**Kick-off memo: five-axis motorized alignment stage**

Our customers build fibre and camera modules. They have to line up a small optical part with a fixed one, and by hand it takes too long. We will offer them a motorized positioning stage with three straight movements and two tilts. Plan for 200 a year, at a factory cost of €3,000 or less without the controller.

**What it carries.** 0.5 kg. The existing holders are 40 by 40 mm and face horizontally. They fasten with four M3 screws on a 32 mm square and two 2 mm pins 30 mm apart. The sample point lies 40 mm in front of that face, and both tilts must turn about it.

**Movement**
- At least 25 mm in both horizontal directions, 15 mm vertically and ±7° in each tilt.
- The facing optics look along a line 120 mm above the bench. The sample point must reach 5 mm above and below it.
- One motor step moves the sample 2.5 µm or less, or 0.004° or less. Play in the tilts stays under 0.015°.
- A full straight travel takes 4 s at most, a full tilt 3 s.

**Room**
- Nothing of the stage may stand beyond the sample point in any position, because the facing optics are there.
- Stations stand side by side. Without cables, and over all movements, the stage stays within 200 mm along the optical line, 170 mm across it and 240 mm in height.
- One technician lifts it into place: 4.5 kg at most.

**What it connects to**
- Bench: four M5 threads, 96 by 50 mm apart.
- Our present controller: 24 V, five channels, each for one five-phase stepper of 0.75 A a phase. Each channel takes one twelve-pin round plug, with inputs for two limits and an origin. It has no brake output and reads no encoders.

The stage works in a clean, dry laboratory. Processes and suppliers are open.

## Design

## What the sample point demands

Three requirements shape the stage: both tilts turn about a point in empty space, nothing stands beyond that point, and the controller has five channels.

| Choice | Taken | Alternative | Why it loses |
|---|---|---|---|
| Motion | five single axes, stacked | six-legged platform | needs six drives |
| Tilts | two arc stages behind the holder | gimbal with shafts through the sample point | half of each shaft bearing stands beyond the point |
| Straight drive | ball screw, 1 mm lead | 2 mm lead | 500 steps a turn give 4 µm |
| Tilt drive | worm and toothed sector | straight screw on a lever | its ratio changes with the angle |
| Bracket | milled from billet | casting | 200 a year must pay for a pattern, and the seats are still milled |

## Stacking to 120 mm

X lies on a 10 mm base plate, with Y across it. Each slide is 30 mm high. An upright bracket carries Z, whose middle is 47.5 mm above Y's table: 10 + 30 + 30 + 47.5 = 117.5 mm. With 20 mm of travel the sample point covers 107.5 to 127.5 mm.

X and Y are the same slide, with 30 mm of travel. This serves the cost aim, as do one motor and one coupling size on all five axes. Z needs only 15 mm, so it gets a shorter slide, which puts less mass on the bracket.

The tilts are 20 mm high each. A's arc is centred 80 mm above its foot and B's 60 mm, so both centres lie 40 mm in front of the tool face.

The motors' directions follow from the room:
- A's motor points the same way as Y's. Pointing the other way, the two would span 95.5 + 101.5 = 197 mm, and 170 is allowed.
- B's motor points up. Pointing down, its knob would reach 21 mm above the bench, but the X table's top is at 40 mm and the motor overlaps it by 2.5 mm in plan.
- A 42 mm motor on B would stand 10 mm past the tool face. The 28 mm motor's flange stands 3.5 mm past it.

## Force at the motors, force at the sample

The motor holds about 0.04 N m. Moving masses are estimates.

| Axis | Needs | Gives at stall |
|---|---|---|
| X, Y | 3.2 kg to 10 mm/s in 0.05 s: 0.6 N, plus roller friction | 0.04 × 2π / 0.001 × 0.9 ≈ 225 N |
| Z | lifts 1.3 kg: 13 N | 225 N |
| A | friction only, as its axis is vertical | 0.04 × 270 × 0.3 = 3.2 N m |
| B | 4.9 N at the tool face: 4.9 × 0.04 = 0.2 N m | 0.04 × 236 × 0.3 = 2.8 N m |

The motors have ample force, so the structure is sized for a stalled axis that pushes the sample against something. A force at the sample point passes through both tilt centres and doesn't load the worms. It does load the guides and the bracket.

- **Bracket.** Z's 225 N acts 110 mm from the wall: 24.8 N m. Through the lower screw holes, the 5 mm wall with its 20 mm wide rib has about 13,600 mm⁴: 24,800 × 10.7 / 13,600 = 20 MPa. The 4 mm toe bears more: about the heel's edge, 225 × 127.5 / 30 = 956 N pulls at its two screws and bends it with 956 × 7 / 160 = 42 MPa. 6061-T6 yields at about 240 MPa. Stiffness is the reason for the rib.
- **A's rails.** A stall of Y is the worst case: 225 N acts sideways, 70 mm from two roller rows only 21 mm long. Half of the rollers take it, and their squared distances from the middle add up to 378 mm². The end one gets 15,750 × 10.5 / 378 = 438 N, or 619 N square to its flank. Over 1.6 mm that gives √(387 × 115,000 / π) ≈ 3,800 MPa, against about 4,000 for fully hardened steel. The rails therefore can't be part of the aluminium base.
- **Screw bearings.** An angular-contact pair, 4 × 11 × 4.5, takes the 225 N. Its rating has to be confirmed with the supplier.

## Guides without play

The slides run on crossed rollers of 3 mm in ground 90° vees. Balls would touch flat flanks at points and dent them. Rollers are picked 3 µm oversize for each measured pair of base and table, so no adjusting strip is needed. The vees run out at both ends, so a grinding wheel passes straight through.

Each nut has 0.2 mm of float in its block and is tightened last, on the screw's own line. Otherwise the screw would pull against the guides.

The tilts use 2 mm crossed rollers between curved rails. Set screws in the table's side press one rail onto its rollers.

## Worms that can be reset

A's sector is cut as from a wheel of 270 teeth of module 0.5, B's as from one of 236 teeth of module 0.4. Their steps are 0.72 / 270 = 0.0027° and 0.72 / 236 = 0.0031°. The lead angles, 4.1° and 3.3°, should hold the tilts without current.

The far bearing's carrier moves to set the mesh, with the motor in place. At 0.008 mm of backlash the play is 0.007° in A and 0.010° in B. A spring behind that bearing pushes with 9.1 N/mm × 3.4 mm = 31 N. One N m on B pushes its worm with 1 / 0.0475 = 21 N, so the end play stays closed. Above about 1.5 N m it can open.

## Materials and processes at 200 a year

| Pieces | Material | Process |
|---|---|---|
| Base plate, bracket, motor housings and plates | aluminium 6061-T6 | milled |
| Slide bases and tables | stainless 420 | milled, hardened, ground |
| Tilt bases and tables, worm carriers, motor flanges, sensor shelves | aluminium 6061-T6 | milled, black anodised |
| Knobs | aluminium 6061-T6 | turned, knurled |
| Curved rails | 16MnCr5 | milled, case-hardened, ground |
| Worms | 42CrMo4 | turned, hardened, journals ground, flanks lapped |
| Sectors | phosphor bronze | milled, hobbed straight |
| Posts, spacers; nut blocks | stainless 303 | turned; milled |
| Flags, covers, bearing caps, cable holders | stainless 304 | laser cut, flags bent |
| Cable guards, sensor hoods | steel DC01 | laser cut, bent, painted |
| Worm springs | spring steel | coiled |
| Sensor boards; films under them | FR4; PET | etched; laser cut |

No piece needs a mould or a press tool. Aluminium in the frame and in the bodies of the tilts keeps the mass down. Bent sheets have an inside radius of one thickness.

Bought: motors, ball screws, couplings, bearings, roller cages, interrupters, plugs and fasteners.

## Limits, stops and cables

Each axis has three slotted light sensors: two limits and an origin. The slides meet a hard stop 1 mm past each limit. A's limits trip at 8.5° and its stops act at 9.2°; B's at 11.8° and 12.7°.

Motor lead, sensor lead and earth wire meet in a sleeve tied beside each motor. One pigtail per axis runs from there to its twelve-pin plug.

## Reaching every screw

1. Build each slide on the bench: sensors, table, roller cages, then the screw unit and the motor.
2. Bolt X to the plate and Y to X. Winding a table to one end bares the base's bolts at the other.
3. Bolt the bracket to Y.
4. Build A on Z while Z lies on the bench. Build and set B apart, then bolt it to A, because A's motor would block the screws of B's sensor hood.
5. Bolt Z to the bracket, fit the pigtails and check the common centre with a reference ball.

For service, A's sensor hood comes off by its own screws, with Z run up. B has to be unbolted from A first.

## Check against the brief

| Target | Verdict |
|---|---|
| 0.5 kg | met by the drives: 13 N of 225 on Z, 0.2 N m of 2.8 on B |
| Holder 40 × 40 mm | met: the nearest hood starts 22 mm from the middle |
| Both tilts about the sample point | met in the layout; real error to be tested |
| 25 / 25 / 15 mm, ±7° | tilts met: ±8° and ±10°; slides 30 / 30 / 20 mm, to be checked with the finger guards |
| 5 mm about the 120 mm line | 12.5 down, 7.5 up, if the guards under Z leave room for it |
| Step 2.5 µm, 0.004° | met: 2 µm, 0.0031° at worst |
| Tilt play 0.015° | to be tested; set to 0.010° at worst |
| 4 s and 3 s | met by the set speeds: 3 s at 10 mm/s, 2.2 s for B, plus ramps; the supplier's torque curve has to confirm the force at 600 rev/min |
| Nothing beyond the sample point | met by the stage itself, open for Y's pigtail: the base plate's edge stays 24 mm behind it and Y's pigtail 65 mm. That pigtail leaves on the sample's side of its motor, so it has to run straight out; bent toward the sample, its plug would pass the point by 21 mm. It needs a clip beyond its sleeve, which the model lacks |
| 200 × 170 × 240 mm | met without the guards: about 177 × 153 × 214 over all travels, which leaves them 17 mm across |
| 4.5 kg | to be tested; estimate 3.7 kg without the guards |
| Bench, holder and controller connections | met: 5.5 mm holes 96 × 50 mm apart; M3 on a 32 mm square, 2 mm pin holes 30 mm apart; per axis one five-phase 0.75 A motor and one twelve-pin plug with two limits and an origin |
| €3,000 | not costed; served by the shared slide and motor, and by the absence of tooling. Made and bought pieces have to be priced before release |

Weak spots still to be settled:
- Z can sink when the power goes off, since a ball screw turns back easily and the controller has no brake output. It needs a spring that carries the 13 N, or a brake with its own supply; the model has neither.
- Lost steps go unnoticed until the next homing. How often the stage may stop to home is a question for the buyer.
- If Y stalls against the sample, A's end rollers come close to their limit, even before the set screws' preload is added. A must get more or larger rollers, or Y's motor less current.
- The guides have no seals. A clean, dry laboratory doesn't call for them, but the greasing interval has to be fixed.
- The straight-hobbed sectors touch their worms over a small area, so their wear has to be tested.
- Stainless 420 is softer than bearing steel. I estimate 1,900 MPa on Z's end roller when Z stalls, and somewhat more on X's when Y stalls; both are to be tested.

The ends of the tables are unguarded too, and that I don't accept: finger safety is missed, since a slide can close on a finger with 225 N. Guards have to cover the gaps between each table and its motor plate, between Y's motor and A's cable guard, and between Y's table and both A's hood and the lower end of Z's table; how they fit into the travels has to be worked out.

The model that follows has no guards yet. I won't release the stage until it has them.

design.py (build123d, millimetres) builds the pieces and their assembly, and ends with product, the parts list, where each made piece names the folder of its shop programs. Its other words: bodies: what moves as one, the first standing still; joins: how the copies of a body hold; joints: a tree, each at 0 in the pose drawn; stops: copies that meet at the end of a range; couples: gears, screws, belts and cables; cables: drawn only; order: each copy with the way it comes from, and how far; show: about six seconds of the product at work; yearly: how many are made in a year; spec: the ratings, loads, sizes and flows of such a product; drives: what moves each axis; tools: tool points with their payload. Part 1 of 3:

FILE: design.py
"""Five-axis motorized alignment stage: three ball-screw slides carry two crossed worm goniometers."""

import math
from collections import defaultdict
from typing import NamedTuple

from build123d import *

# In each stage x runs toward its motor, z from its foot to its table, and the sensors lie on the -y side.

# Standard holes
PITCH = {1.6: 0.35, 2: 0.4, 2.5: 0.45, 3: 0.5, 4: 0.7}
TAP_DRILL = {1.6: 1.25, 2: 1.6, 2.5: 2.05, 3: 2.5, 4: 3.3}
CLEAR = {2: 2.4, 2.5: 2.9, 3: 3.4, 4: 4.5, 5: 5.5}
SINK = {2: 4.6, 2.5: 5.7}  # for ISO 10642 heads
SHEET_HOLE, POST_HOLE = 2.2, 2.7  # the close series, for M2 and M2.5
FLAT_SINK = 5.6  # for the M2.5 head of ISO 7046
FLAG_HOLE = 2.9  # for M2: the play sets where the outside flags of X and Y trip; covered flags have close holes and aren't set
POINT_ANGLE = 140
LEAD_IN = 0.3
PIN_D, PIN_SLIP, PIN_SPAN, PIN_L, PIN_SUNK = 2, 2.03, 37.5, 5, 3  # locating pins, shut in between two blind holes
PIN_HOLE, SLIP_HOLE = PIN_SUNK + 0.3, PIN_L - PIN_SUNK + 0.3
SLIDE_PATTERN, GONIO_PATTERN, GONIO_PIN_SPAN = 50, 32, 30  # the usual stage patterns: M4 on a 50 square, M3 on a 32 square

# Base plate
PLATE_L, PLATE_W, PLATE_T, PLATE_CORNER = 117, 100, 10, 2
LEDGE_W, LEDGE_H = 10, 7.5
BENCH_HOLES = (96, 50)

# Slides
WIDTH, HEIGHT, EDGE = 60, 30, 0.7
FLANGE_H, FLANGE_EDGE, RAIL_H, RAIL_Y, RAIL_FILLET = 9.5, 0.5, 24, 21, 5
CHANNEL_Y, CHANNEL_FLOOR = 14, 6
SKIRT_Y, SKIRT_Z, CEILING = 22, 17, 24.5
RELIEF_W, RELIEF_D = 22, 0.3
PAD_L, PAD_W, PAD_R = 59, 9, 2  # a land in a long table's relief, ground with its top: the bracket's toe is bolted down on it
GUIDE_D, GUIDE_Y, GUIDE_Z, GUIDE_PITCH = 3, 21.5, 20.5, 3.8
VEE, VEE_MOUTH = GUIDE_D / math.sqrt(2), 4.6
OVERSIZE = 0.003  # the preload, 35 N a roller: graded rollers are picked by so much over each measured pair of ways
STOP_Z, BASE_STOP_Y, TABLE_STOP_Y = 20, 17.5, 25.5
SEAT_D, SEAT_Z = 7.6, 5.3
AXIS_Z, SCREW_D, SCREW_LEAD, JOURNAL_D, STUB_D = 15, 6, 1, 4, 3
OVERRUN = 1  # from a limit sensor to the hard stop; flag, board and sensor together stray by 0.5 at most
STOP_PIN_D, STOP_PIN_L, STOP_PIN_Z, STOP_PIN_HOLE = 3, 10, 0.2, 2.98  # hardened: the stalled screw's 225 N bend it by 340 MPa at most


class Slide(NamedTuple):
    name: str
    base: float
    table: float
    travel: float
    rollers: int
    cover: tuple
    cover_screws: tuple

    @property
    def end(self):
        return self.base / 2

    @property
    def reach(self):
        return self.travel / 2 + OVERRUN

    @property
    def block(self):
        """The middle of the nut block, from the middle of the table."""
        return self.end - NOSE_L - CAP_T - self.reach - BLOCK_L / 2

    @property
    def stop_pin(self):
        return self.block - BLOCK_L / 2 - NUT_FLANGE_T - self.reach - STOP_PIN_D / 2


LONG = Slide("Long", 75, 70, 30, 14, (-15.5, 15.5), (-13, 13))
SHORT = Slide("Short", 60, 60, 20, 12, (-28.5, 21.5), (19,))

# Slide drive, along x from the end of the base
HOUSING_L, WING_Y, WING_Z, HOUSING_TOP, HOUSING_CHAMFER = 15, 19.7, 7.3, 23, 2.5
KEEL_Y, KEEL_Z, NOTCH_L, NOTCH_Y, NOTCH_Z, NOTCH_R = 12, 1, 2, 12.5, 16, 2.2
NOSE_L, NOSE_Y, CAP_GAP = 17, 9, 0.2  # the outer rings stand proud of the nose by the gap, so that the cap clamps them
NOSE_Z = CHANNEL_FLOOR + 0.4  # clear of the channel's floor: two dowels in the base's end locate the housing
HOUSING_PINS, KEEL_SCREWS, KEEL_SEAT = (17.5, 14), (8, 3.9), (4.2, 2.2)  # y and z; the keel's screws hold the housing while the motor is off
THRUST_D, THRUST_W, SHOULDER_D, SHOULDER_T = 11, 4.5, 9, 1.5  # angular-contact pair 4 x 11 x 4.5
ROOM_D, WINDOW_X, WINDOW_Y, WINDOW_R = 13.5, (-6, 13.5), 6, 2.2
SPIGOT_L, SPIGOT_PLAY = 2, 0.04
MOUNT_W, MOUNT_H, MOUNT_T, MOUNT_CHAMFER, MOUNT_SCREW_Y, MOUNT_SCREW_Z, MOUNT_SEAT = 42, 29, 5, 2.5, 16.5, 4.5, 2.7
GATE_Y, GATE_Z, GATE_R = -15.8, 3.8, 2.2  # the sensor lead runs straight on under the plate's corner, clear of the bench screw
CAP_W, CAP_H, CAP_R, CAP_T, CAP_HOLE, CAP_SCREWS = 20, 17, 1.5, 2, 8.6, ((6.5, 5), (-6.5, -5))
SPACER_D, SPACER_BORE, SPACER_L, LOCKNUT_T = 6, 4.1, 2, 2
NUT_D, NUT_FLANGE_D, NUT_FLATS, NUT_FLANGE_T, NUT_PCD = 12, 24, 16, 3.5, 18  # flanged ball nut 0601
BLOCK_L, BLOCK_W, BLOCK_Z, BLOCK_SCREW_Y, BLOCK_SEAT = 11.5, 25, 7, 8, 3.1
BLOCK_BORE = 12.5  # the nut floats 0.2 each way, until it is screwed fast on the screw's own line
LID_X, LID_W, LID_SCREW_X, LID_SCREW_Y, SHEET = (2, 14.5), 24, 6.5, 9, 0.8
COUPLING_D, COUPLING_L, COUPLING_SCREW, SLIDE_COUPLING_X = 12, 18, 3, -3
COUPLING_HUB, COUPLING_RELIEF, SLIT_W, STUB_IN = 7, 6, 0.4, 6.5  # both shafts end within their hubs, so that all four slits are free
STUB_END = SLIDE_COUPLING_X + STUB_IN
STUB_FLAT, SHAFT_FLAT = 1.2, 2  # from the axis to the flats that the set screws bear on

# Slide sensors
BAY_L, BAY_Y, BAY_TOP, BAY_R = 43, -18, 16, 2.2
DUCT_Y, DUCT_W, DUCT_H = -18, 6.4, 4.4  # the lead's plug passes
DROP_X, DROP_Y, DROP_W, DROP_TOP = (9, 18), -20.3, 4.5, 10.5
BOARD_T, FILM_T, BOARD_Y, BOARD_X, BOARD_STEP = 0.8, 0.2, (-29.8, -18.2), (-19.5, 14.5), (4.5, -23.2)
BOARD_TOP = FILM_T + BOARD_T
SENSOR_Y, LIMIT_X, BOARD_SCREW, SOCKET_AT = -26.6, 11.5, (-5.2, -26.6), (0.9, -22.7)
SENSORS = {"HOME": -16.5, "NEAR": -LIMIT_X, "FAR": LIMIT_X}  # near is the end of the travel toward the motor
SENSOR_L, SENSOR_W, SENSOR_H, TALL_SENSOR_H, SENSOR_SLOT, SENSOR_FLOOR = 4, 5, 4, 5, 2, 1.2  # the beam lies 1 under the top
FLAG_T, BLADE_Z, BLADE_L, FLAG_SHELF_Z = 0.5, 12.3, 4, 15
STRIP_SCREW_X, STRIP_SCREW_Y, STRIP_EDGE = 10, -26, -22.3
FLAG_BAR, FLAG_Z, FLAG_H, FLAG_LEG, FLAG_SCREWS = 15, 20.5, 5, 3, (8, 12.5)
COVER_Z, COVER_SCREW_Z, COVER_R = (0.5, 16.5), 6.5, 2.5
COVER_EAR = (-21, 14.5)  # x and z: it shades the origin sensor of a long slide, and the flag passes over it

# Motor: NEMA 11 face, with a 22 pilot and M2.5 on a 23 square
MOTOR_W, MOTOR_CHAMFER, MOTOR_PATTERN, PILOT_D, PILOT_L = 28, 1.3, 23, 22, 1.5
FRONT_L, STACK_L, REAR_L, CORNER_SEAT = 6.5, 18, 7.5, 1.5
MOTOR_L = FRONT_L + STACK_L + REAR_L
MOTOR_SCREW_L, MOTOR_TAP = 27, 3.5  # its own tie screws leave so much of the front cap's threads to mount it by
SHAFT_D, SHAFT_L, TAIL_L, ROTOR_D = 5, 12, 4.6, 15
HEADER_W, HEADER_L, HEADER_H, HEADER_PLUG_W, HEADER_PLUG_L = 16.5, 7, 4.5, 13, 2.5
KNOB_D, KNOB_L, KNOB_EDGE, KNOB_GAP, FLUTES, FLUTE_D = 12, 5.5, 0.5, 0.5, 36, 0.25
KNOB_BORE, KNOB_BORE_L, KNOB_HOLE, KNOB_SCREW = 5.03, 4.3, 3, 2.4

# Pigtails
SLEEVE_D, SLEEVE_L, SLEEVE_X, SLEEVE_TAIL_D, PIGTAIL_D, LEAD_D = 10, 12, 28, 9, 7.5, 3.2
TIE_W, TIE_T, TIE_X, TIE_SEAT = 2.5, 0.8, 35, 10
HOLDER_T, HOLDER_L, HOLDER_FOOT, HOLDER_HEAD, HOLDER_SCREWS = 1.5, 25, 5.5, 13, (0, -9.2)
SENSOR_LOOP = {"X": 19, "Y": 15, "Z": 19}  # the top of each sensor lead's loop, over the screw: A's sleeve and ties pass above Y's
BOOT_L, PLUG_D, PLUG_L = 27, 14, 21  # twelve-pin round push-pull plug, shell size 10

# Bracket
WALL_X, WALL_T, BRACKET_H, FOOT_X, FOOT_T, HEEL_T = 12.5, 5, 77.5, -4.5, 4, 7
STEP_T, STEP_FILLET, HEEL_CORNER, WALL_SINK = 1.5, 4, 1, 4.8
RIB_W, RIB_TOP, RIB_KNEE, RIB_FLARE, RIB_FILLET, RIB_NOSE = 20, 3, 28, 6, 3, 3
SPOT_X, SPOT_Y, SPOT_R = 18.3, 17, 4.2
Z_MIDDLE = BRACKET_H - SHORT.end

# Goniometers
GONIO_W, GONIO_H, GONIO_EDGE, PARTING_Z, PARTING_GAP = 40, 20, 0.5, 8.5, 0.3
GONIO_FLOOR, BED_Y, LIP_TOP, RIDGE_Z, TROUGH_Y, TROUGH_Z, GONIO_SEAT_D, GONIO_SEAT_Z = 7, 17.8, 13, 8.5, 5, 4, 6, 2
SIDE_Y, TABLE_LEDGE, TABLE_CEILING = 17.7, 15, 17
WAY_Y, WAY_GAP, WAY_W, WAY_L, WAY_Z, WAY_LIP = 12.75, 0.5, 4.5, 36, 10, 2.5
WAY_SCREW_Y, WAY_STOP_Y, WAY_SCREW_X, WAY_SEAT = 2.95, 2.75, 8.5, (4.3, 2.2)
TILT_PIN_Y, TILT_PIN_TOP, WAY_NOTCH_Y, WAY_NOTCH_R = 16.2, 8.6, 2.15, 0.6  # the hard stops: pins in the base, notches in the table's rails
WAY_PIN_X = 4  # a dowel sets the arc of the table's fixed rail lengthwise, as one in the middle does for each of the base's
ROLLER_D, ROLLERS, ROLLER_PITCH = 2, 8, 3
PRELOAD_X, PRELOAD_Z = 10.5, 13.3
GREASE_X, GREASE_Z = 12.5, 17.2
TICKS, TICK_L, TICK_FIVE, TICK_TEN, TICK_D = 15, 2, 3, 4.5, 0.15
WORM_Z, PRESSURE_ANGLE, WORM_PITCH_D, WORM_L = 9, 20, 7, 13
BACKLASH = 0.008  # set at the far carrier, against an indicator: 0.007 degrees in A and 0.01 in B
WORM_SHANK_D, WORM_BEARING_D, WORM_BEARING_W = 5.4, 9, 4  # bearing 684
SPRING_D, SPRING_WIRE, SPRING_COILS, SPRING_FREE, SPRING_L = 8.6, 1, 2.5, 9.6, 6.2  # 31 N on the far bearing; the rated 1 N m pushes the worm with 21
SECTOR_L, SECTOR_W, EAR_L, EAR_SPAN, EAR_T, SECTOR_SCREW_Y = 27, 5, 8, 19, 3.2, 6.5
CARRIER_W, CARRIER_Z, CARRIER_T, CARRIER_D, CARRIER_FLOOR, CARRIER_HOLE = 28, (-8.7, -0.7), 2.5, 10.8, 1, 7
FAR_CARRIER_Z = (-7.5, CARRIER_Z[1])  # a shorter foot: it swings past the hood of the stage below, wherever the mesh is set
CARRIER_SEAT, SLIDING_SEAT, CARRIER_PINS = 8.99, 9.02, (5.5, -6.8)  # the drive end's bearing is pressed in and its carrier dowelled; the far one slides
POST_D, POST_L, POST_Y, POST_Z, FLANGE_T, FLANGE_BORE, FLANGE_SEAT = 7, 17, 10.5, -4.2, 9, 14, 4.4
POST_SOCKET, POST_PRESS, POST_SLIP = 4, (4.03, 2.3), (3.98, 1.8)  # a spigot at each end, across and long: they centre the motor on the worm
FLANGE_X = GONIO_W / 2 + CARRIER_T + POST_L
FLANGE_FLOOR = FLANGE_T - PILOT_L - 0.2
GONIO_COUPLING_X = FLANGE_X + FLANGE_T - SHAFT_L + COUPLING_HUB - COUPLING_L
WORM_END = GONIO_COUPLING_X + STUB_IN
GUARD_SCREW_X, GUARD_SCREWS, STANDOFF_L = 3, (8, -0.5), 6
GUARD_L, GUARD_Z, GUARD_LIP, GUARD_TIES, GUARD_SLEEVE = 38.5, (-8, 16.5), 8, (22, 27), (18.5, -1.5)
GUARD_NOTCH = (3, 13)  # x and z: the hood of the stage above swings past the lip's end
SHELF_X, SHELF_W, SHELF_Z, SHELF_SCREWS, SHELF_SCREW_Z = (-16.5, 7), 10.5, (0.4, 4.8), (-8.3, 3.5), 2.6
HOOD_T, HOOD_X, HOOD_NOTCH, HOOD_TOP, HOOD_LIP = 1.5, (-16.5, 20), (13, 11), 19, 10
HOOD_SCREWS, HOOD_SLOT = (-13.7, -2.5), 4.4  # into the shelf; its slots clear the shelf's screws, so that the hood comes off alone
TILT_BOARD_L, TILT_BOARD_Y, TILT_SENSOR_Y, TILT_BOARD_SCREW, TILT_SOCKET_AT = 28.6, (-30.2, -20.1), -23.7, (-2, -23), (10.8, -25.2)
TILT_SENSORS = {"FAR": -LIMIT_X, "HOME": -7, "NEAR": LIMIT_X}  # the limits trip at 8.5 degrees in A and 11.8 in B, 0.8 mm before the stops
VANE_W, VANE_FOOT, VANE_Z, VANE_SCREW_X, VANE_SCREW_Z = 2, 11, (7.4, 11.6, 19.5), 3, 17.3


class Gonio(NamedTuple):
    name: str
    pivot: float  # above its foot
    module: float  # square to the teeth
    teeth: int
    swing: float  # each way, as the controller allows
    stop: float  # each way, to the hard stops
    lip: float  # of the base's rails, over the middle of the rollers: the ends of the table's ceiling swing clear of it

    @property
    def lead(self):
        return math.pi * self.module / math.cos(self.helix)

    @property
    def helix(self):
        return math.asin(self.module / WORM_PITCH_D)

    @property
    def turns(self):
        """Of the groove, each way from the worm's middle."""
        return math.ceil(WORM_L / 2 / self.lead) + 1

    @property
    def tip_d(self):
        return WORM_PITCH_D + 2 * self.module

    @property
    def root_d(self):
        return WORM_PITCH_D - 2.5 * self.module

    @property
    def groove(self):
        """Its width at the worm's root."""
        return self.lead / 2 - 2.5 * self.module * math.tan(math.radians(PRESSURE_ANGLE))

    @property
    def way_radius(self):
        return self.pivot - WAY_Z

    @property
    def mesh_radius(self):
        return self.pivot - WORM_Z - WORM_PITCH_D / 2

    @property
    def pitch_radius(self):
        return self.teeth * self.lead / (2 * math.pi)

    @property
    def shift(self):
        return (self.mesh_radius - self.pitch_radius) / self.module

    def arc_z(self, radius, x):
        return self.pivot - math.sqrt(radius**2 - x**2)


PIVOT = 40  # from the tool face
INNER, OUTER = Gonio("A", PIVOT + 2 * GONIO_H, 0.5, 270, 8, 9.2, WAY_LIP), Gonio("B", PIVOT + GONIO_H, 0.4, 236, 10, 12.7, 2.2)  # one pivot for both

POSE = {"X": -5.5, "Y": 0, "Z": -10}  # each table, from the middle of its travel

SIDES = (-1, 1)
WAYS = {"+X": (1, 0, 0), "-X": (-1, 0, 0), "+Y": (0, 1, 0), "-Y": (0, -1, 0), "+Z": (0, 0, 1), "-Z": (0, 0, -1)}
ON_FLOOR = (Align.CENTER, Align.CENTER, Align.MIN)
HANGING = (Align.CENTER, Align.CENTER, Align.MAX)


# ---------------------------------------------------------------- features

class Holes(NamedTuple):
    """Like holes in one face: the way that they open, their mouths, and how they are finished."""
    kind: str  # drill, tap, ream
    way: str
    at: list
    d: float
    depth: float
    blind: bool = False
    sink: float = 0
    seat: tuple = ()  # a counterbore's diameter and depth
    spot: bool = True  # not where a wall stands too near for the spot drill

    @property
    def drill(self):
        return {"drill": self.d, "tap": TAP_DRILL.get(self.d), "ream": round(self.d - 0.2, 1)}[self.kind]

    @property
    def drilled_depth(self):
        return self.depth + {"drill": 0, "tap": 1.5 * PITCH.get(self.d, 0) + 0.1, "ream": 0.6}[self.kind] * self.blind


def square(side):
    return [(a * side / 2, b * side / 2) for a in SIDES for b in SIDES]


def facing(way, at):
    return Plane(origin=at, z_dir=WAYS[way])


def bore(holes):
    """Cuts each set of holes into the part that is being built."""
    for h in holes:
        with Locations(*[facing(h.way, p).location for p in h.at]):
            Cylinder(h.d / 2, h.depth, align=HANGING, mode=Mode.SUBTRACT)
            if h.blind:
                Cylinder(h.drill / 2, h.drilled_depth, align=HANGING, mode=Mode.SUBTRACT)
                with Locations((0, 0, -h.drilled_depth)):
                    Cone(0, h.drill / 2, h.drill / 2 / math.tan(math.radians(POINT_ANGLE / 2)), align=HANGING, mode=Mode.SUBTRACT)
            if h.sink:
                Cone(h.d / 2, h.sink / 2, (h.sink - h.d) / 2, align=HANGING, mode=Mode.SUBTRACT)
            if h.seat:
                Cylinder(h.seat[0] / 2, h.seat[1], align=HANGING, mode=Mode.SUBTRACT)


def countersink(way, points, d):
    """A 90 degree lead-in at each mouth."""
    with Locations(*[facing(way, p).location for p in points]):
        Cone(0, d / 2, d / 2, align=HANGING, mode=Mode.SUBTRACT)


def span(xs, ys):
    """A rectangle between two pairs of limits."""
    (x0, x1), (y0, y1) = sorted(xs), sorted(ys)
    return Pos((x0 + x1) / 2, (y0 + y1) / 2) * Face.make_rect(x1 - x0, y1 - y0)


def rounded(xs, ys, radius):
    face = span(xs, ys)
    return face.fillet_2d(radius, face.vertices())


def bevelled(xs, ys, size):
    face = span(xs, ys)
    return face.chamfer_2d(size, size, face.vertices())


def slab(xs, ys, zs, mode=Mode.ADD):
    """A block between three pairs of limits."""
    with Locations(tuple(sum(limits) / 2 for limits in (xs, ys, zs))):
        Box(*(abs(b - a) for a, b in (xs, ys, zs)), mode=mode)


def both(half):
    return -half, half


def across(y):
    """The XZ plane at y, for sketches that are extruded toward -y."""
    return Plane.XZ.offset(-y)


def turned(outline, axis=Axis.X, mode=Mode.ADD):
    """Revolves points (along, radius) about X, or (radius, along) about Z."""
    plane = Plane.XY if axis == Axis.X else Plane.XZ
    revolve(plane * Face(Wire.make_polygon(outline)), axis, mode=mode)


def bent(points, thickness):
    """The section of a bent sheet, from the corners of its middle line; the inside radius is one thickness."""
    with BuildSketch() as section:
        with BuildLine():
            FilletPolyline(*points, radius=1.5 * thickness)
        trace(line_width=thickness)
    return section.sketch


def break_edges(part, size, z):
    """Chamfers the outer edges of the faces that look up at height z."""
    top = [f for f in part.faces().filter_by(Plane.XY) if abs(f.center().Z - z) < 1e-6]
    chamfer([e for f in top for e in f.outer_wire().edges()], size)


# ---------------------------------------------------------------- frame

PLATE_HOLES = [
    Holes("drill", "+Z", [(a * BENCH_HOLES[0] / 2, b * BENCH_HOLES[1] / 2, PLATE_T) for a in SIDES for b in SIDES], CLEAR[5], PLATE_T),
    Holes("tap", "+Z", [(x, y, PLATE_T) for x, y in square(SLIDE_PATTERN)], 4, PLATE_T),
    Holes("ream", "+Z", [(x, 0, PLATE_T) for x in both(PIN_SPAN / 2)], PIN_D, PIN_HOLE, blind=True),
]


def make_base_plate():
    with BuildPart() as plate:
        extrude(bevelled(both(PLATE_L / 2), both(PLATE_W / 2), PLATE_CORNER), PLATE_T)
        for side in SIDES:
            slab(both(PLATE_L), (side * (PLATE_W / 2 - LEDGE_W), side * PLATE_W), (LEDGE_H, PLATE_T), Mode.SUBTRACT)
        bore(PLATE_HOLES)
    return plate.part


WALL_BACK = WALL_X + WALL_T
FOOT_SCREWS = [(x, y) for x in (0, SLIDE_PATTERN / 2) for y in both(SLIDE_PATTERN / 2)]
BRACKET_HOLES = [
    Holes("tap", "-X", [(WALL_X, y, Z_MIDDLE + z) for y, z in square(SLIDE_PATTERN)], 4, WALL_T),
    Holes("ream", "-X", [(WALL_X, 0, Z_MIDDLE + z) for z in both(PIN_SPAN / 2)], PIN_D, PIN_HOLE, blind=True),
    Holes("drill", "-Z", [(x, y, 0) for x, y in FOOT_SCREWS], CLEAR[4], FOOT_T),
    Holes("ream", "-Z", [(0, y, 0) for y in both(PIN_SPAN / 2)], PIN_SLIP, SLIP_HOLE, blind=True),
]
WALL_MOUTHS = [(WALL_BACK, y, Z_MIDDLE + z) for y, z in square(SLIDE_PATTERN)]


def bracket_outline():
    """Seen from the rib's side."""
    face = span(both(WIDTH / 2), (0, BRACKET_H))
    return face.chamfer_2d(EDGE, EDGE, face.vertices().group_by(Axis.Y)[-1])


def make_bracket():
    ledge, back = BRACKET_H - SHORT.base, WIDTH / 2
    with BuildPart() as bracket:
        with BuildSketch(across(WIDTH / 2)) as side_view:
            Polygon((FOOT_X, 0), (back, 0), (back, BRACKET_H), (WALL_X, BRACKET_H), (WALL_X, ledge),
                    (WALL_X - STEP_T, ledge), (WALL_X - STEP_T, FOOT_T), (FOOT_X, FOOT_T), align=None)
            fillet(side_view.vertices().sort_by_distance((WALL_X - STEP_T, FOOT_T, 0))[0], STEP_FILLET)
        extrude(amount=WIDTH)
        extrude(Plane.YZ * bracket_outline(), WIDTH, both=True, mode=Mode.INTERSECT)
        # The rib is what a pocket on each side leaves; a smaller pocket in the heel seats the screw.
        for side in SIDES:
            for x, y, z, corner in ((WALL_BACK, RIB_W / 2, HEEL_T, RIB_FLARE), (SPOT_X, SPOT_Y, FOOT_T, SPOT_R)):
                with BuildPart(mode=Mode.SUBTRACT) as pocket:
                    with BuildSketch(Plane.YZ.offset(x)) as flare:
                        add(span((side * y, side * WIDTH), (z, 2 * BRACKET_H)))
                        fillet(flare.vertices().sort_by_distance((side * y, z, 0))[0], corner)
                    extrude(amount=WIDTH)
                    fillet(pocket.faces().sort_by(Axis.X)[0].edges(), RIB_FILLET)
        chamfer(bracket.edges().filter_by(Axis.Z).group_by(Axis.X)[-1].filter_by(lambda e: abs(e.center().Y) > SPOT_Y), HEEL_CORNER)
        with BuildSketch(across(WIDTH / 2)) as slope:
            Polygon((back, RIB_KNEE), (back, BRACKET_H + 1), (WALL_BACK, BRACKET_H + 1), (WALL_BACK, BRACKET_H), (WALL_BACK + RIB_TOP, BRACKET_H), align=None)
            fillet(slope.vertices().sort_by_distance((WALL_BACK + RIB_TOP, BRACKET_H, 0))[0], RIB_NOSE)
        extrude(amount=WIDTH, mode=Mode.SUBTRACT)
        bore(BRACKET_HOLES)
        countersink("+X", WALL_MOUTHS, WALL_SINK)
    return bracket.part


# ---------------------------------------------------------------- slides

def way_mouths(length, way):
    return [(WAYS[way][0] * length / 2, y, GUIDE_Z) for y in both(GUIDE_Y)]


def vee_ways(length):
    """With a lead-in for the rollers at each end."""
    with BuildSketch() as vees:
        with Locations(*[(y, GUIDE_Z) for y in both(GUIDE_Y)]):
            RegularPolygon(VEE, 4)
    extrude(Plane.YZ * vees.sketch, length, both=True, mode=Mode.SUBTRACT)
    for way in ("-X", "+X"):
        countersink(way, way_mouths(length, way), VEE_MOUTH)


def base_seats(s):
    return square(SLIDE_PATTERN) + [(0, SLIDE_PATTERN / 2)] * (s is LONG)


def slide_base_holes(s):
    side = -WIDTH / 2
    return [
        Holes("drill", "+Z", [(x, y, RAIL_H) for x, y in base_seats(s)], CLEAR[4], RAIL_H, seat=(SEAT_D, RAIL_H - SEAT_Z)),
        Holes("ream", "-Z", [(x, 0, 0) for x in both(PIN_SPAN / 2)], PIN_SLIP, SLIP_HOLE, blind=True),
        Holes("ream", "-Z", [(s.stop_pin, 0, 0)], STOP_PIN_HOLE, CHANNEL_FLOOR),
        Holes("tap", "+Z", [(*BOARD_SCREW, FLANGE_H)], 2, 3.8, blind=True),
        Holes("tap", "-X", [(-s.end, y, STOP_Z) for y in both(BASE_STOP_Y)], 2.5, 4.8, blind=True),
        Holes("tap", "+X", [(s.end, y, STOP_Z) for y in both(BASE_STOP_Y)], 2.5, 4.8, blind=True),
        Holes("tap", "+X", [(s.end, y, AXIS_Z - MOUNT_SCREW_Z) for y in both(MOUNT_SCREW_Y)], 2.5, 5.6, blind=True),
        Holes("tap", "+X", [(s.end, y, KEEL_SCREWS[1]) for y in both(KEEL_SCREWS[0])], 2, 4, blind=True),
        Holes("ream", "+X", [(s.end, y, HOUSING_PINS[1]) for y in both(HOUSING_PINS[0])], PIN_D, PIN_HOLE, blind=True),
        Holes("tap", "-Y", [(x, side, COVER_SCREW_Z) for x in s.cover_screws], 2, 3.9, blind=True),
    ]


def slide_base(s):
    with BuildPart() as base:
        extrude(bevelled(both(s.end), both(WIDTH / 2), EDGE), FLANGE_H)
        with BuildSketch(Plane.YZ) as rails:
            Polygon((-RAIL_Y - 2 * RAIL_FILLET, 0), (RAIL_Y + 2 * RAIL_FILLET, 0), (RAIL_Y + 2 * RAIL_FILLET, FLANGE_H), (RAIL_Y, FLANGE_H), (RAIL_Y, RAIL_H),
                    (-RAIL_Y, RAIL_H), (-RAIL_Y, FLANGE_H), (-RAIL_Y - 2 * RAIL_FILLET, FLANGE_H), align=None)
            fillet([v for v in rails.vertices() if abs(v.X) == RAIL_Y and v.Y == FLANGE_H], RAIL_FILLET)
            add(span(both(RAIL_Y + RAIL_FILLET), (0, RAIL_H)), mode=Mode.INTERSECT)
        extrude(amount=s.end, both=True)
        chamfer(base.edges().filter_by(Axis.X).filter_by(lambda e: abs(abs(e.center().Y) - WIDTH / 2) < 1e-6).group_by(Axis.Z)[-1], FLANGE_EDGE)
        slab(both(s.base), both(CHANNEL_Y), (CHANNEL_FLOOR, HEIGHT), Mode.SUBTRACT)
        vee_ways(s.base)
        # The sensor board's bay, and the way of its lead down and out under the base.
        extrude(across(BAY_Y) * rounded(both(BAY_L / 2), (FLANGE_H, BAY_TOP), BAY_R), WIDTH, mode=Mode.SUBTRACT)
        for (x0, x1), y, width, top in (((DROP_X[0], s.base), DUCT_Y, DUCT_W, DUCT_H), (DROP_X, DROP_Y, DROP_W, DROP_TOP)):
            with BuildSketch():
                SlotCenterPoint(((x0 + x1) / 2, y), (x1, y), width)
            extrude(amount=top, mode=Mode.SUBTRACT)
        bore(slide_base_holes(s))
    return base.part


def make_long_base():
    return slide_base(LONG)


def make_short_base():
    return slide_base(SHORT)


def flag_screws(s):
    return [side * (s.table / 2 - x) for side in SIDES for x in FLAG_SCREWS]


def slide_table_holes(s):
    half, roof = SLIDE_PATTERN / 2, HEIGHT - CEILING
    holes = [
        Holes("tap", "+Z", [(x, y, HEIGHT) for x, y in square(SLIDE_PATTERN)], 4, 5.8, blind=True),
        Holes("ream", "+Z", [(0, y, HEIGHT) for y in both((PIN_SPAN if s is LONG else GONIO_PIN_SPAN) / 2)], PIN_D, PIN_HOLE, blind=True),
        Holes("drill", "+Z", [(s.block, y, HEIGHT) for y in both(BLOCK_SCREW_Y)], CLEAR[2.5], roof, seat=(5, BLOCK_SEAT)),
        *[Holes("tap", way, [(WAYS[way][0] * s.table / 2, y, STOP_Z) for y in both(TABLE_STOP_Y)], 2.5, 4.8, blind=True) for way in ("-X", "+X")],
    ]
    if s is SHORT:  # with the goniometer's pattern
        return holes + [Holes("tap", "+Z", [(x, y, HEIGHT) for x, y in square(GONIO_PATTERN)], 3, roof),
                        Holes("tap", "-Z", [(x, STRIP_SCREW_Y, SKIRT_Z) for x in both(STRIP_SCREW_X)], 2, 3.2, blind=True)]
    return holes + [Holes("tap", "+Z", [(x, 0, HEIGHT) for x in both(half)], 4, roof),
                    Holes("ream", "+Z", [(x, 0, HEIGHT) for x in both(PIN_SPAN / 2)], PIN_D, PIN_HOLE, blind=True),
                    Holes("tap", "-Y", [(x, -WIDTH / 2, FLAG_Z) for x in flag_screws(s)], 2, 3.2, blind=True)]


def slide_table(s):
    with BuildPart() as table:
        extrude(Plane.XY.offset(SKIRT_Z) * bevelled(both(s.table / 2), both(WIDTH / 2), EDGE), HEIGHT - SKIRT_Z)
        break_edges(table, EDGE, HEIGHT)
        slab(both(s.table), both(SKIRT_Y), (0, CEILING), Mode.SUBTRACT)
        slab(both(s.table), both(RELIEF_W / 2), (HEIGHT - RELIEF_D, HEIGHT), Mode.SUBTRACT)
        if s is LONG:
            extrude(Plane.XY.offset(HEIGHT - RELIEF_D) * rounded(both(PAD_L / 2), both(PAD_W / 2), PAD_R), RELIEF_D)
        vee_ways(s.table)
        bore(slide_table_holes(s))
    return table.part


def make_long_table():
    return slide_table(LONG)


def make_short_table():
    return slide_table(SHORT)


SHOULDER_X, NOSE_X = 2 * THRUST_W - NOSE_L, CAP_GAP - NOSE_L
HOUSING_HOLES = [
    Holes("tap", "+Z", [(LID_SCREW_X, y, HOUSING_TOP - AXIS_Z) for y in both(LID_SCREW_Y)], 2, 4, blind=True),
    Holes("tap", "+X", [(HOUSING_L, y, MOUNT_SCREW_Z) for y in both(MOUNT_SCREW_Y)], 2.5, 6.6, blind=True),
    Holes("drill", "+X", [(HOUSING_L, y, -MOUNT_SCREW_Z) for y in both(MOUNT_SCREW_Y)], POST_HOLE, HOUSING_L),
    Holes("drill", "+X", [(HOUSING_L, y, KEEL_SCREWS[1] - AXIS_Z) for y in both(KEEL_SCREWS[0])], CLEAR[2], HOUSING_L, seat=KEEL_SEAT),
    Holes("tap", "-X", [(NOSE_X, y, z) for y, z in CAP_SCREWS], 2, 4.6, blind=True),
    Holes("ream", "-X", [(0, y, HOUSING_PINS[1] - AXIS_Z) for y in both(HOUSING_PINS[0])], PIN_SLIP, SLIP_HOLE, blind=True),
]


def make_motor_housing():
    """About the screw's axis, from the end face of the slide's base."""
    top, floor = HOUSING_TOP - AXIS_Z, NOSE_Z - AXIS_Z
    with BuildPart() as housing:
        with BuildSketch(Plane.YZ) as section:
            add(span(both(WING_Y), (WING_Z - AXIS_Z, top)))
            chamfer(section.vertices().group_by(Axis.Y)[-1], HOUSING_CHAMFER)
            add(span(both(KEEL_Y), (KEEL_Z - AXIS_Z, 0)))
        extrude(amount=HOUSING_L)
        slab((NOSE_X, 0), both(NOSE_Y), (floor, top))
        with BuildSketch(Plane.YZ.offset(HOUSING_L)):
            Circle((PILOT_D - SPIGOT_PLAY) / 2)
            add(span(both(PILOT_D), (-PILOT_D, top)), mode=Mode.INTERSECT)
        extrude(amount=SPIGOT_L)
        for side in SIDES:  # room for the heads of the stop screws
            extrude(Plane.XY.offset(NOTCH_Z - AXIS_Z) * rounded((-NOSE_L, NOTCH_L), (side * NOTCH_Y, side * WIDTH), NOTCH_R), HEIGHT, mode=Mode.SUBTRACT)
        seat, mouth = THRUST_D / 2, HOUSING_L + SPIGOT_L
        turned([(NOSE_X, 0), (NOSE_X, seat + LEAD_IN), (NOSE_X + LEAD_IN, seat), (SHOULDER_X, seat), (SHOULDER_X, SHOULDER_D / 2), (SHOULDER_X + SHOULDER_T, SHOULDER_D / 2),
                (SHOULDER_X + SHOULDER_T, ROOM_D / 2), (mouth, ROOM_D / 2), (mouth, 0)], mode=Mode.SUBTRACT)
        extrude(rounded(WINDOW_X, both(WINDOW_Y), WINDOW_R), HEIGHT, mode=Mode.SUBTRACT)
        bore(HOUSING_HOLES)
    return housing.part


MOUNT_SCREWS = [(y, z) for y in both(MOUNT_SCREW_Y) for z in both(MOUNT_SCREW_Z)]
MOUNT_HOLES = [
    Holes("drill", "+X", [(MOUNT_T, y, z) for y, z in MOUNT_SCREWS], POST_HOLE, MOUNT_T, seat=(5, MOUNT_SEAT)),
    Holes("drill", "-X", [(0, y, z) for y, z in square(MOTOR_PATTERN)], POST_HOLE, MOUNT_T, sink=FLAT_SINK),
    Holes("tap", "-Y", [(MOUNT_T / 2, -MOUNT_W / 2, z) for z in HOLDER_SCREWS], 2, 4.2, blind=True),
]


def mount_outline():
    with BuildSketch() as outline:
        Rectangle(MOUNT_W, MOUNT_H)
        chamfer(outline.vertices().group_by(Axis.Y)[-1], MOUNT_CHAMFER)
        add(rounded((-MOUNT_W, GATE_Y), (-MOUNT_H, GATE_Z - AXIS_Z), GATE_R), mode=Mode.SUBTRACT)
    return outline.face()


def make_motor_plate():
    with BuildPart() as plate:
        extrude(Plane.YZ * mount_outline(), MOUNT_T, dir=(1, 0, 0))
        r = PILOT_D / 2
        turned([(0, 0), (0, r + LEAD_IN), (LEAD_IN, r), (MOUNT_T - LEAD_IN, r), (MOUNT_T, r + LEAD_IN), (MOUNT_T, 0)], mode=Mode.SUBTRACT)
        bore(MOUNT_HOLES)
    return plate.part


CAP_HOLES = [Holes("drill", "-X", [(-CAP_T, y, z) for y, z in CAP_SCREWS], CLEAR[2], CAP_T, sink=SINK[2])]


def make_bearing_cap():
    with BuildPart() as cap:
        with BuildSketch(Plane.YZ):
            RectangleRounded(CAP_W, CAP_H, CAP_R)
            Circle(CAP_HOLE / 2, mode=Mode.SUBTRACT)
        extrude(amount=-CAP_T)
        bore(CAP_HOLES)
    return cap.part


def make_bearing_spacer():
    with BuildPart() as spacer:
        turned([(0, SPACER_BORE / 2), (0, SPACER_D / 2), (SPACER_L, SPACER_D / 2), (SPACER_L, SPACER_BORE / 2)])
    return spacer.part


BLOCK_HOLES = [
    Holes("drill", "-X", [(-BLOCK_L / 2, 0, 0)], BLOCK_BORE, BLOCK_L, sink=BLOCK_BORE + 2 * LEAD_IN),
    Holes("tap", "-X", [(-BLOCK_L / 2, y, 0) for y in both(NUT_PCD / 2)], 3, 5.5, blind=True),
    Holes("tap", "+Z", [(0, y, CEILING - AXIS_Z) for y in both(BLOCK_SCREW_Y)], 2.5, 4.5, blind=True),
]


def make_nut_block():
    with BuildPart() as block:
        slab(both(BLOCK_L / 2), both(BLOCK_W / 2), (BLOCK_Z - AXIS_Z, CEILING - AXIS_Z))
        bore(BLOCK_HOLES)
    return block.part


def make_coupling_cover():
    with BuildPart() as cover:
        with BuildSketch():
            add(rounded(LID_X, both(LID_W / 2), 2))
            with Locations(*[(LID_SCREW_X, y) for y in both(LID_SCREW_Y)]):
                Circle(CLEAR[2] / 2, mode=Mode.SUBTRACT)
        extrude(amount=SHEET)
    return cover.part


def sensor_cover(s):
    with BuildPart() as cover:
        with BuildSketch() as outline:
            add(span(s.cover, COVER_Z))
            fillet(outline.vertices().group_by(Axis.Y)[-1], COVER_R if s is LONG else 1)
            if s is LONG:
                add(rounded((COVER_EAR[0], 0), (COVER_Z[0], COVER_EAR[1]), 1))
            with Locations(*[(x, COVER_SCREW_Z) for x in s.cover_screws]):
                Circle(SHEET_HOLE / 2, mode=Mode.SUBTRACT)
        extrude(amount=SHEET)
    return cover.part


def make_long_sensor_cover():
    return sensor_cover(LONG)


def make_short_sensor_cover():
    return sensor_cover(SHORT)


FLAG_REACH = WIDTH / 2 + SENSOR_Y
FLAG_BLADE = LONG.table / 2 - LONG.travel / 2 - LIMIT_X
FLAG_PATH = [(-FLAG_T / 2, FLAG_H / 2), (-FLAG_T / 2, FLAG_SHELF_Z + FLAG_T / 2 - FLAG_Z), (FLAG_REACH, FLAG_SHELF_Z + FLAG_T / 2 - FLAG_Z), (FLAG_REACH, BLADE_Z - FLAG_Z)]
FLAG_BLADE_H = 2


def side_flag(hand):
    """On the side of a long table, from its end; the blade trips a limit sensor."""
    with BuildPart() as flag:
        extrude(Plane.YZ * bent(FLAG_PATH, FLAG_T), FLAG_LEG, dir=(-hand, 0, 0))
        with BuildSketch(Plane.XZ):
            add(span((-hand * FLAG_BAR, 0), both(FLAG_H / 2)))
            with Locations(*[(-hand * x, 0) for x in FLAG_SCREWS]):
                Circle(FLAG_HOLE / 2, mode=Mode.SUBTRACT)
        extrude(amount=FLAG_T)
        low = BLADE_Z - FLAG_Z
        slab((-hand * FLAG_BLADE, 0), (FLAG_REACH - FLAG_T / 2, FLAG_REACH + FLAG_T / 2), (low, low + FLAG_BLADE_H))
    return flag.part


def make_front_flag():
    return side_flag(1)


def make_rear_flag():
    with BuildPart() as flag:
        add(mirror(side_flag(1), Plane.YZ, mode=Mode.PRIVATE))
    return flag.part


STRIP_BLADE_X = LIMIT_X + SHORT.travel / 2
STRIP_PATH = [(STRIP_EDGE, -FLAG_T / 2), (SENSOR_Y, -FLAG_T / 2), (SENSOR_Y, BLADE_Z - SKIRT_Z)]
STRIP_WIDE, STRIP_NECK = (STRIP_BLADE_X - 2, 0.3 - WIDTH / 2), SENSOR_Y + 1.4


def make_flag_strip():  # under the short table's skirt
    with BuildPart() as strip:
        with BuildSketch():
            add(span(both(STRIP_WIDE[0]), (STRIP_WIDE[1], STRIP_EDGE)))
            add(span(both(STRIP_BLADE_X), (STRIP_NECK, STRIP_EDGE)))
            with Locations(*[(x, STRIP_SCREW_Y) for x in both(STRIP_SCREW_X)]):
                Circle(SHEET_HOLE / 2, mode=Mode.SUBTRACT)
        extrude(amount=-FLAG_T)
        for side in SIDES:
            extrude(Plane.YZ.offset(side * STRIP_BLADE_X) * bent(STRIP_PATH, FLAG_T), BLADE_L, dir=(side, 0, 0))
    return strip.part


def make_cable_holder():
    """Flat on the motor plate's side; the tie sits behind its wider head."""
    tie = TIE_X - HOUSING_L
    with BuildPart() as holder:
        with BuildSketch():
            add(rounded((0, HOLDER_L), both(TIE_SEAT / 2), 1))
            add(rounded((0, HOLDER_FOOT), (HOLDER_SCREWS[1] - 2.8, 0), 1))
            add(rounded((tie + TIE_W / 2 + 0.5, HOLDER_L), both(HOLDER_HEAD / 2), 1))
            with Locations(*[(MOUNT_T / 2, z) for z in HOLDER_SCREWS]):
                Circle(SHEET_HOLE / 2, mode=Mode.SUBTRACT)
        extrude(amount=HOLDER_T)
    return holder.part


def slide_card(thickness):
    with BuildPart() as card:
        with BuildSketch() as outline:
            add(span(BOARD_X, BOARD_Y))
            add(span((BOARD_STEP[0], BOARD_X[1]), (BOARD_STEP[1], BOARD_Y[1])), mode=Mode.SUBTRACT)
            fillet(outline.vertices().sort_by_distance((*BOARD_STEP, 0))[0], 1)
            with Locations(BOARD_SCREW):
                Circle(SHEET_HOLE / 2, mode=Mode.SUBTRACT)
        extrude(amount=thickness)
    return card.part


def make_slide_board():
    return slide_card(BOARD_T)


def make_slide_film():
    """Keeps the board's underside off the metal."""
    return slide_card(FILM_T)


KNOB_HOLES = [Holes("tap", "+Z", [(KNOB_SCREW, 0, KNOB_D / 2)], 2.5, KNOB_D / 2)]


def make_knob():
    r, hub = KNOB_D / 2, KNOB_BORE / 2
    with BuildPart() as knob:
        turned([(0, hub + LEAD_IN), (0, r - LEAD_IN), (LEAD_IN, r), (KNOB_L - KNOB_EDGE, r), (KNOB_L, r - KNOB_EDGE), (KNOB_L, KNOB_HOLE / 2),
                (KNOB_BORE_L, KNOB_HOLE / 2), (KNOB_BORE_L, hub), (LEAD_IN, hub)])
        with BuildSketch(Plane.YZ):  # straight knurl
            with PolarLocations(r + FLUTE_D, FLUTES, start_angle=180 / FLUTES):
                RegularPolygon(2 * FLUTE_D, 4)
        extrude(amount=KNOB_L, mode=Mode.SUBTRACT)
        bore(KNOB_HOLES)
    return knob.part


# ---------------------------------------------------------------- goniometers

def disc(g, radius, y0, y1, mode):
    """A cylinder about the pivot, between two planes across it."""
    with Locations(Pos(0, (y0 + y1) / 2, g.pivot) * Rot(90, 0, 0)):
        Cylinder(radius, abs(y1 - y0), rotation=(0, 0, 90), mode=mode)


def tick(g, angle, start, length):
    """An engraved line toward the pivot, on the +y side."""
    plane = Plane(origin=(0, GONIO_W / 2, -start), x_dir=(1, 0, 0), z_dir=(0, 0, 1))
    vee = Solid.extrude(plane * Face(Wire.make_polygon([(-2 * TICK_D, TICK_D), (0, -TICK_D), (2 * TICK_D, TICK_D)])), (0, 0, length))
    return Pos(0, 0, g.pivot) * Rot(0, angle, 0) * vee


def scale_ticks(g):
    return [(angle, g.pivot - PARTING_Z - PARTING_GAP, TICK_L if angle % 5 else TICK_FIVE if angle % 10 else TICK_TEN) for angle in range(-TICKS, TICKS + 1)]


INNER_WAY_Y = (WAY_Y - WAY_GAP / 2 - WAY_W, WAY_Y - WAY_GAP / 2)
OUTER_WAY_Y = (WAY_Y + WAY_GAP / 2, WAY_Y + WAY_GAP / 2 + WAY_W)
INNER_SCREWS = [(x, y) for x in both(WAY_SCREW_X) for y in both(WAY_Y - WAY_SCREW_Y)]
OUTER_SCREWS = [(x, y) for x in both(WAY_SCREW_X) for y in both(WAY_Y + WAY_SCREW_Y)]
INNER_PINS = [(0, y) for y in both(WAY_Y - WAY_SCREW_Y)]
OUTER_PIN = (WAY_PIN_X, WAY_Y + WAY_SCREW_Y)
GONIO_BASE_HOLES = [
    Holes("drill", "+Z", [(x, y, LIP_TOP) for x, y in square(GONIO_PATTERN)], CLEAR[3], LIP_TOP, seat=(GONIO_SEAT_D, LIP_TOP - GONIO_SEAT_Z)),
    Holes("ream", "-Z", [(x, 0, 0) for x in both(GONIO_PIN_SPAN / 2)], PIN_SLIP, SLIP_HOLE, blind=True),
    Holes("ream", "+Z", [(0, y, GONIO_FLOOR) for y in both(TILT_PIN_Y)], PIN_D, GONIO_FLOOR + PIN_L - TILT_PIN_TOP, blind=True, spot=False),
    Holes("ream", "+Z", [(x, y, GONIO_FLOOR) for x, y in INNER_PINS], PIN_D, PIN_HOLE, blind=True, spot=False),
    Holes("ream", "+X", [(GONIO_W / 2, y, WORM_Z + CARRIER_PINS[1]) for y in both(CARRIER_PINS[0])], PIN_D, PIN_HOLE, blind=True),
    Holes("drill", "-Z", [(x, y, 0) for x, y in INNER_SCREWS], CLEAR[2], GONIO_FLOOR, seat=WAY_SEAT),
    *[Holes("tap", way, [(WAYS[way][0] * GONIO_W / 2, y, WORM_Z + POST_Z) for y in both(POST_Y)], 2.5, 6.7, blind=True) for way in ("-X", "+X")],
    Holes("tap", "-Y", [(x, -GONIO_W / 2, SHELF_SCREW_Z) for x in SHELF_SCREWS], 2, 4.6, blind=True),
]


def gonio_base(g):
    with BuildPart() as base:
        Box(GONIO_W, GONIO_W, LIP_TOP, align=ON_FLOOR)
        disc(g, g.pivot - PARTING_Z, -GONIO_W, GONIO_W, Mode.SUBTRACT)
        slab(both(GONIO_W), both(BED_Y), (GONIO_FLOOR, GONIO_H), Mode.SUBTRACT)
        slab(both(GONIO_W / 2), both(INNER_WAY_Y[0]), (0, RIDGE_Z))  # the rails lean on this
        slab(both(GONIO_W), both(TROUGH_Y), (TROUGH_Z, GONIO_H), Mode.SUBTRACT)
        add(tick(g, 0, g.pivot - PARTING_Z + TICK_FIVE, TICK_FIVE + 1), mode=Mode.SUBTRACT)
        bore(GONIO_BASE_HOLES)
    return base.part


def make_a_base():
    return gonio_base(INNER)


def make_b_base():
    return gonio_base(OUTER)


LEDGE_T = GONIO_H - TABLE_LEDGE
GONIO_TABLE_HOLES = [
    Holes("tap", "+Z", [(x, y, GONIO_H) for x, y in square(GONIO_PATTERN)], 3, LEDGE_T),
    Holes("ream", "+Z", [(0, y, GONIO_H) for y in both(GONIO_PIN_SPAN / 2)], PIN_D, PIN_HOLE, blind=True),
    Holes("ream", "-Z", [(*OUTER_PIN, TABLE_LEDGE)], PIN_D, PIN_HOLE, blind=True, spot=False),
    Holes("drill", "+Z", [(x, y, GONIO_H) for x, y in OUTER_SCREWS], CLEAR[2], LEDGE_T, seat=WAY_SEAT),
    Holes("drill", "+Z", [(0, y, GONIO_H) for y in both(SECTOR_SCREW_Y)], CLEAR[2.5], GONIO_H - TABLE_CEILING, sink=SINK[2.5]),
    Holes("tap", "-Y", [(x, -GONIO_W / 2, PRELOAD_Z) for x in both(PRELOAD_X)], 2.5, GONIO_W / 2 - SIDE_Y),
    Holes("tap", "+Y", [(GREASE_X, GONIO_W / 2, GREASE_Z)], 2, 3.6, blind=True),
    Holes("drill", "+Y", [(GREASE_X, GONIO_W / 2, GREASE_Z)], 1.5, 8, blind=True),  # the grease way to the rollers
    Holes("tap", "-Y", [(x, -GONIO_W / 2, VANE_SCREW_Z) for x in both(VANE_SCREW_X)], 2, 3.2, blind=True),
]


def gonio_table(g):
    with BuildPart() as table:
        Box(GONIO_W, GONIO_W, GONIO_H, align=ON_FLOOR)
        break_edges(table, GONIO_EDGE, GONIO_H)
        disc(g, g.pivot - PARTING_Z - PARTING_GAP, -GONIO_W, GONIO_W, Mode.INTERSECT)
        slab(both(GONIO_W), (-SIDE_Y, OUTER_WAY_Y[1]), (0, TABLE_LEDGE), Mode.SUBTRACT)
        slab(both(GONIO_W), both(OUTER_WAY_Y[0]), (0, TABLE_CEILING), Mode.SUBTRACT)
        add([tick(g, angle, start + 0.5, length + 0.5) for angle, start, length in scale_ticks(g)], mode=Mode.SUBTRACT)
        bore(GONIO_TABLE_HOLES)
    return table.part


def make_a_table():
    return gonio_table(INNER)

def make_b_table():
    return gonio_table(OUTER)


ROLLER_VEE = ROLLER_D / math.sqrt(2)


def stop_z(g):
    return round(g.arc_z(g.way_radius, WAY_L / 2 - 2), 1)


def rail_holes(g, outer):
    """A rail's y is measured from the middle of the rollers."""
    y = WAY_SCREW_Y if outer else -WAY_SCREW_Y
    fixing = (Holes("tap", "+Z", [(x, y, TABLE_LEDGE) for x in both(WAY_SCREW_X)], 2, 2.8, blind=True) if outer else
              Holes("tap", "-Z", [(x, y, GONIO_FLOOR) for x in both(WAY_SCREW_X)], 2, 3.8, blind=True))
    dowel = Holes("ream", fixing.way, [(WAY_PIN_X, y, TABLE_LEDGE) if outer else (0, y, GONIO_FLOOR)], PIN_SLIP, SLIP_HOLE, blind=True)
    return [fixing, dowel, *[Holes("tap", way, [(WAYS[way][0] * WAY_L / 2, math.copysign(WAY_STOP_Y, y), stop_z(g))], 1.6, 3.6, blind=True) for way in ("-X", "+X")]]


def stop_notch(g):
    """What a stop pin sweeps in the back of a table's rail, seen from the side."""
    near = g.way_radius + WAY_NOTCH_R + PIN_D / 2

    def at(radius, side):
        return radius * math.sin(math.radians(side * g.stop)), g.pivot - radius * math.cos(math.radians(side * g.stop))

    with BuildSketch() as notch:
        with BuildLine():
            ThreePointArc(*[at(near, side) for side in (-1, 0, 1)])
            Polyline(at(near, 1), at(near + WAY_W, 1), at(near + WAY_W, -1), at(near, -1))
        make_face()
        offset(amount=PIN_D / 2)
    return notch.face()


def curved_rail(g, outer):
    with BuildPart() as rail:
        if outer:
            slab(both(WAY_L / 2), (WAY_GAP / 2, WAY_GAP / 2 + WAY_W), (0, TABLE_LEDGE))
            disc(g, g.way_radius + WAY_LIP, -WIDTH, WIDTH, Mode.INTERSECT)
            extrude(across(WAY_NOTCH_Y) * stop_notch(g), WAY_W, dir=(0, 1, 0), mode=Mode.SUBTRACT)
        else:
            slab(both(WAY_L / 2), (-WAY_GAP / 2 - WAY_W, -WAY_GAP / 2), (GONIO_FLOOR, GONIO_H))
            disc(g, g.way_radius - g.lip, -WIDTH, WIDTH, Mode.SUBTRACT)
        with BuildSketch(Plane.YZ):
            with Locations((0, g.pivot + g.way_radius)):
                RegularPolygon(ROLLER_VEE, 4)
        revolve(axis=Axis((0, 0, g.pivot), (0, 1, 0)), mode=Mode.SUBTRACT)
        bore(rail_holes(g, outer))
    return rail.part


def make_a_base_rail():
    return curved_rail(INNER, False)


def make_a_table_rail():
    return curved_rail(INNER, True)


def make_b_base_rail():
    return curved_rail(OUTER, False)


def make_b_table_rail():
    return curved_rail(OUTER, True)


WORM_SHOULDERS = both(GONIO_W / 2)
WORM_FLAT_X, WORM_STUB_D, WORM_JOURNAL_D = GONIO_COUPLING_X + 0.5, STUB_D - 0.02, JOURNAL_D + 0.005
# The journals are k5, and the spring keeps both bearings against their shoulders.
WORM_JOURNAL_ENDS = [x + side * WORM_BEARING_W for side, x in zip(SIDES, WORM_SHOULDERS)]


def worm_shaft(g):  # single start, right-handed, with a tooth on top at its middle
    tip, shank, journal, stub = g.tip_d / 2, WORM_SHANK_D / 2, WORM_JOURNAL_D / 2, WORM_STUB_D / 2
    (far, near), (start, end) = WORM_SHOULDERS, WORM_JOURNAL_ENDS
    with BuildPart() as worm:
        turned([(start, 0), (start, journal - LEAD_IN), (start + LEAD_IN, journal), (far, journal), (far, shank),
                (shank - tip - WORM_L / 2, shank), (-WORM_L / 2, tip), (WORM_L / 2, tip), (WORM_L / 2 + tip - shank, shank), (near, shank),
                (near, journal), (end + 0.5, journal), (end + 1, stub), (WORM_END - LEAD_IN, stub), (WORM_END, stub - LEAD_IN), (WORM_END, 0)])
        root, depth, half = g.root_d / 2, 2.5 * g.module, g.groove / 2
        flank = depth * math.tan(math.radians(PRESSURE_ANGLE))
        section = Plane.XZ * Face(Wire.make_polygon([(root, -half), (root + depth, -half - flank), (root + depth, half + flank), (root, half)]))
        turn = Rot(0, 90, 0) * Solid.sweep(section, Wire([Edge.make_helix(g.lead, g.lead, root)]), is_frenet=True)
        for k in range(-g.turns, g.turns):
            add(Pos(k * g.lead, 0, 0) * turn, mode=Mode.SUBTRACT)
        slab((WORM_FLAT_X, WORM_END), both(STUB_D), (STUB_FLAT, STUB_D), Mode.SUBTRACT)
    return worm.part


def make_a_worm():
    return worm_shaft(INNER)


def make_b_worm():
    return worm_shaft(OUTER)


SECTOR_HOLES = [Holes("tap", "+Z", [(0, y, TABLE_CEILING) for y in both(SECTOR_SCREW_Y)], 2.5, EAR_T)]


def tooth_gap(g, y):
    """The involute gap that lies lowest, in the plane at y."""
    pitch, alpha = g.pitch_radius, math.radians(PRESSURE_ANGLE)
    base, twist = pitch * math.cos(alpha), -y * math.tan(g.helix) / pitch
    half = (g.lead / 2 - 2 * g.shift * g.module * math.tan(alpha) + BACKLASH) / 2 / pitch

    def flank(side, r):
        roll = math.acos(base / r)
        angle = twist + side * (half + math.tan(roll) - roll - math.tan(alpha) + alpha)
        return Vector(r * math.sin(angle), y, -r * math.cos(angle))

    radii = [g.mesh_radius + k * g.module for k in (-1.25, 0, 1.25)]
    left, right = ([flank(side, r) for r in radii] for side in SIDES)
    return Wire([Edge.make_three_point_arc(*left), Edge.make_line(left[2], right[2]), Edge.make_three_point_arc(*right[::-1]), Edge.make_line(right[0], left[0])])


def sector(g):
    with BuildPart() as wheel:
        slab(both(SECTOR_L / 2), both(SECTOR_W / 2), (0, TABLE_CEILING))
        disc(g, g.mesh_radius + g.module, -WIDTH, WIDTH, Mode.INTERSECT)
        gap = Solid.make_loft([tooth_gap(g, y) for y in both(SECTOR_W / 2 + 0.5)], ruled=True)
        count = math.ceil(SECTOR_L / 2 / g.lead)
        add([Pos(0, 0, g.pivot) * Rot(0, k * 360 / g.teeth, 0) * gap for k in range(-count, count + 1)], mode=Mode.SUBTRACT)
        slab(both(EAR_L / 2), both(EAR_SPAN / 2), (TABLE_CEILING - EAR_T, TABLE_CEILING))
        bore(SECTOR_HOLES)
    return wheel.part


def make_a_sector():
    return sector(INNER)


def make_b_sector():
    return sector(OUTER)


CARRIER_HOLES = [
    Holes("ream", "-X", [(0, y, POST_Z) for y in both(POST_Y)], POST_SOCKET, CARRIER_T),
    Holes("ream", "-X", [(0, y, CARRIER_PINS[1]) for y in both(CARRIER_PINS[0])], PIN_SLIP, CARRIER_T),
]
FAR_CARRIER_HOLES = [Holes("drill", "-X", [(0, y, POST_Z) for y in both(POST_Y)], CLEAR[2.5], CARRIER_T)]
FAR_SEAT_L = WORM_BEARING_W + SPRING_L


def carrier_foot(zs):
    with BuildSketch() as foot:
        add(rounded(both(CARRIER_W / 2), zs, 2))
        Circle(CARRIER_D / 2)
        fillet(foot.vertices().filter_by(lambda v: abs(math.hypot(v.X, v.Y) - CARRIER_D / 2) < 1e-6 and v.Y < 0), 2.2)
    return foot.face()


def carrier(foot_z, seat_d, seat_l, holes):
    seat, length = seat_d / 2, seat_l + CARRIER_FLOOR
    with BuildPart() as part:
        extrude(Plane.YZ * carrier_foot(foot_z), CARRIER_T, dir=(1, 0, 0))
        turned([(0, 0), (0, CARRIER_D / 2), (length, CARRIER_D / 2), (length, 0)])
        turned([(0, 0), (0, seat + LEAD_IN), (LEAD_IN, seat), (seat_l, seat), (seat_l, CARRIER_HOLE / 2), (length, CARRIER_HOLE / 2), (length, 0)], mode=Mode.SUBTRACT)
        bore(holes)
    return part.part


def make_worm_carrier():  # at the drive end
    return carrier(CARRIER_Z, CARRIER_SEAT, WORM_BEARING_W, CARRIER_HOLES)
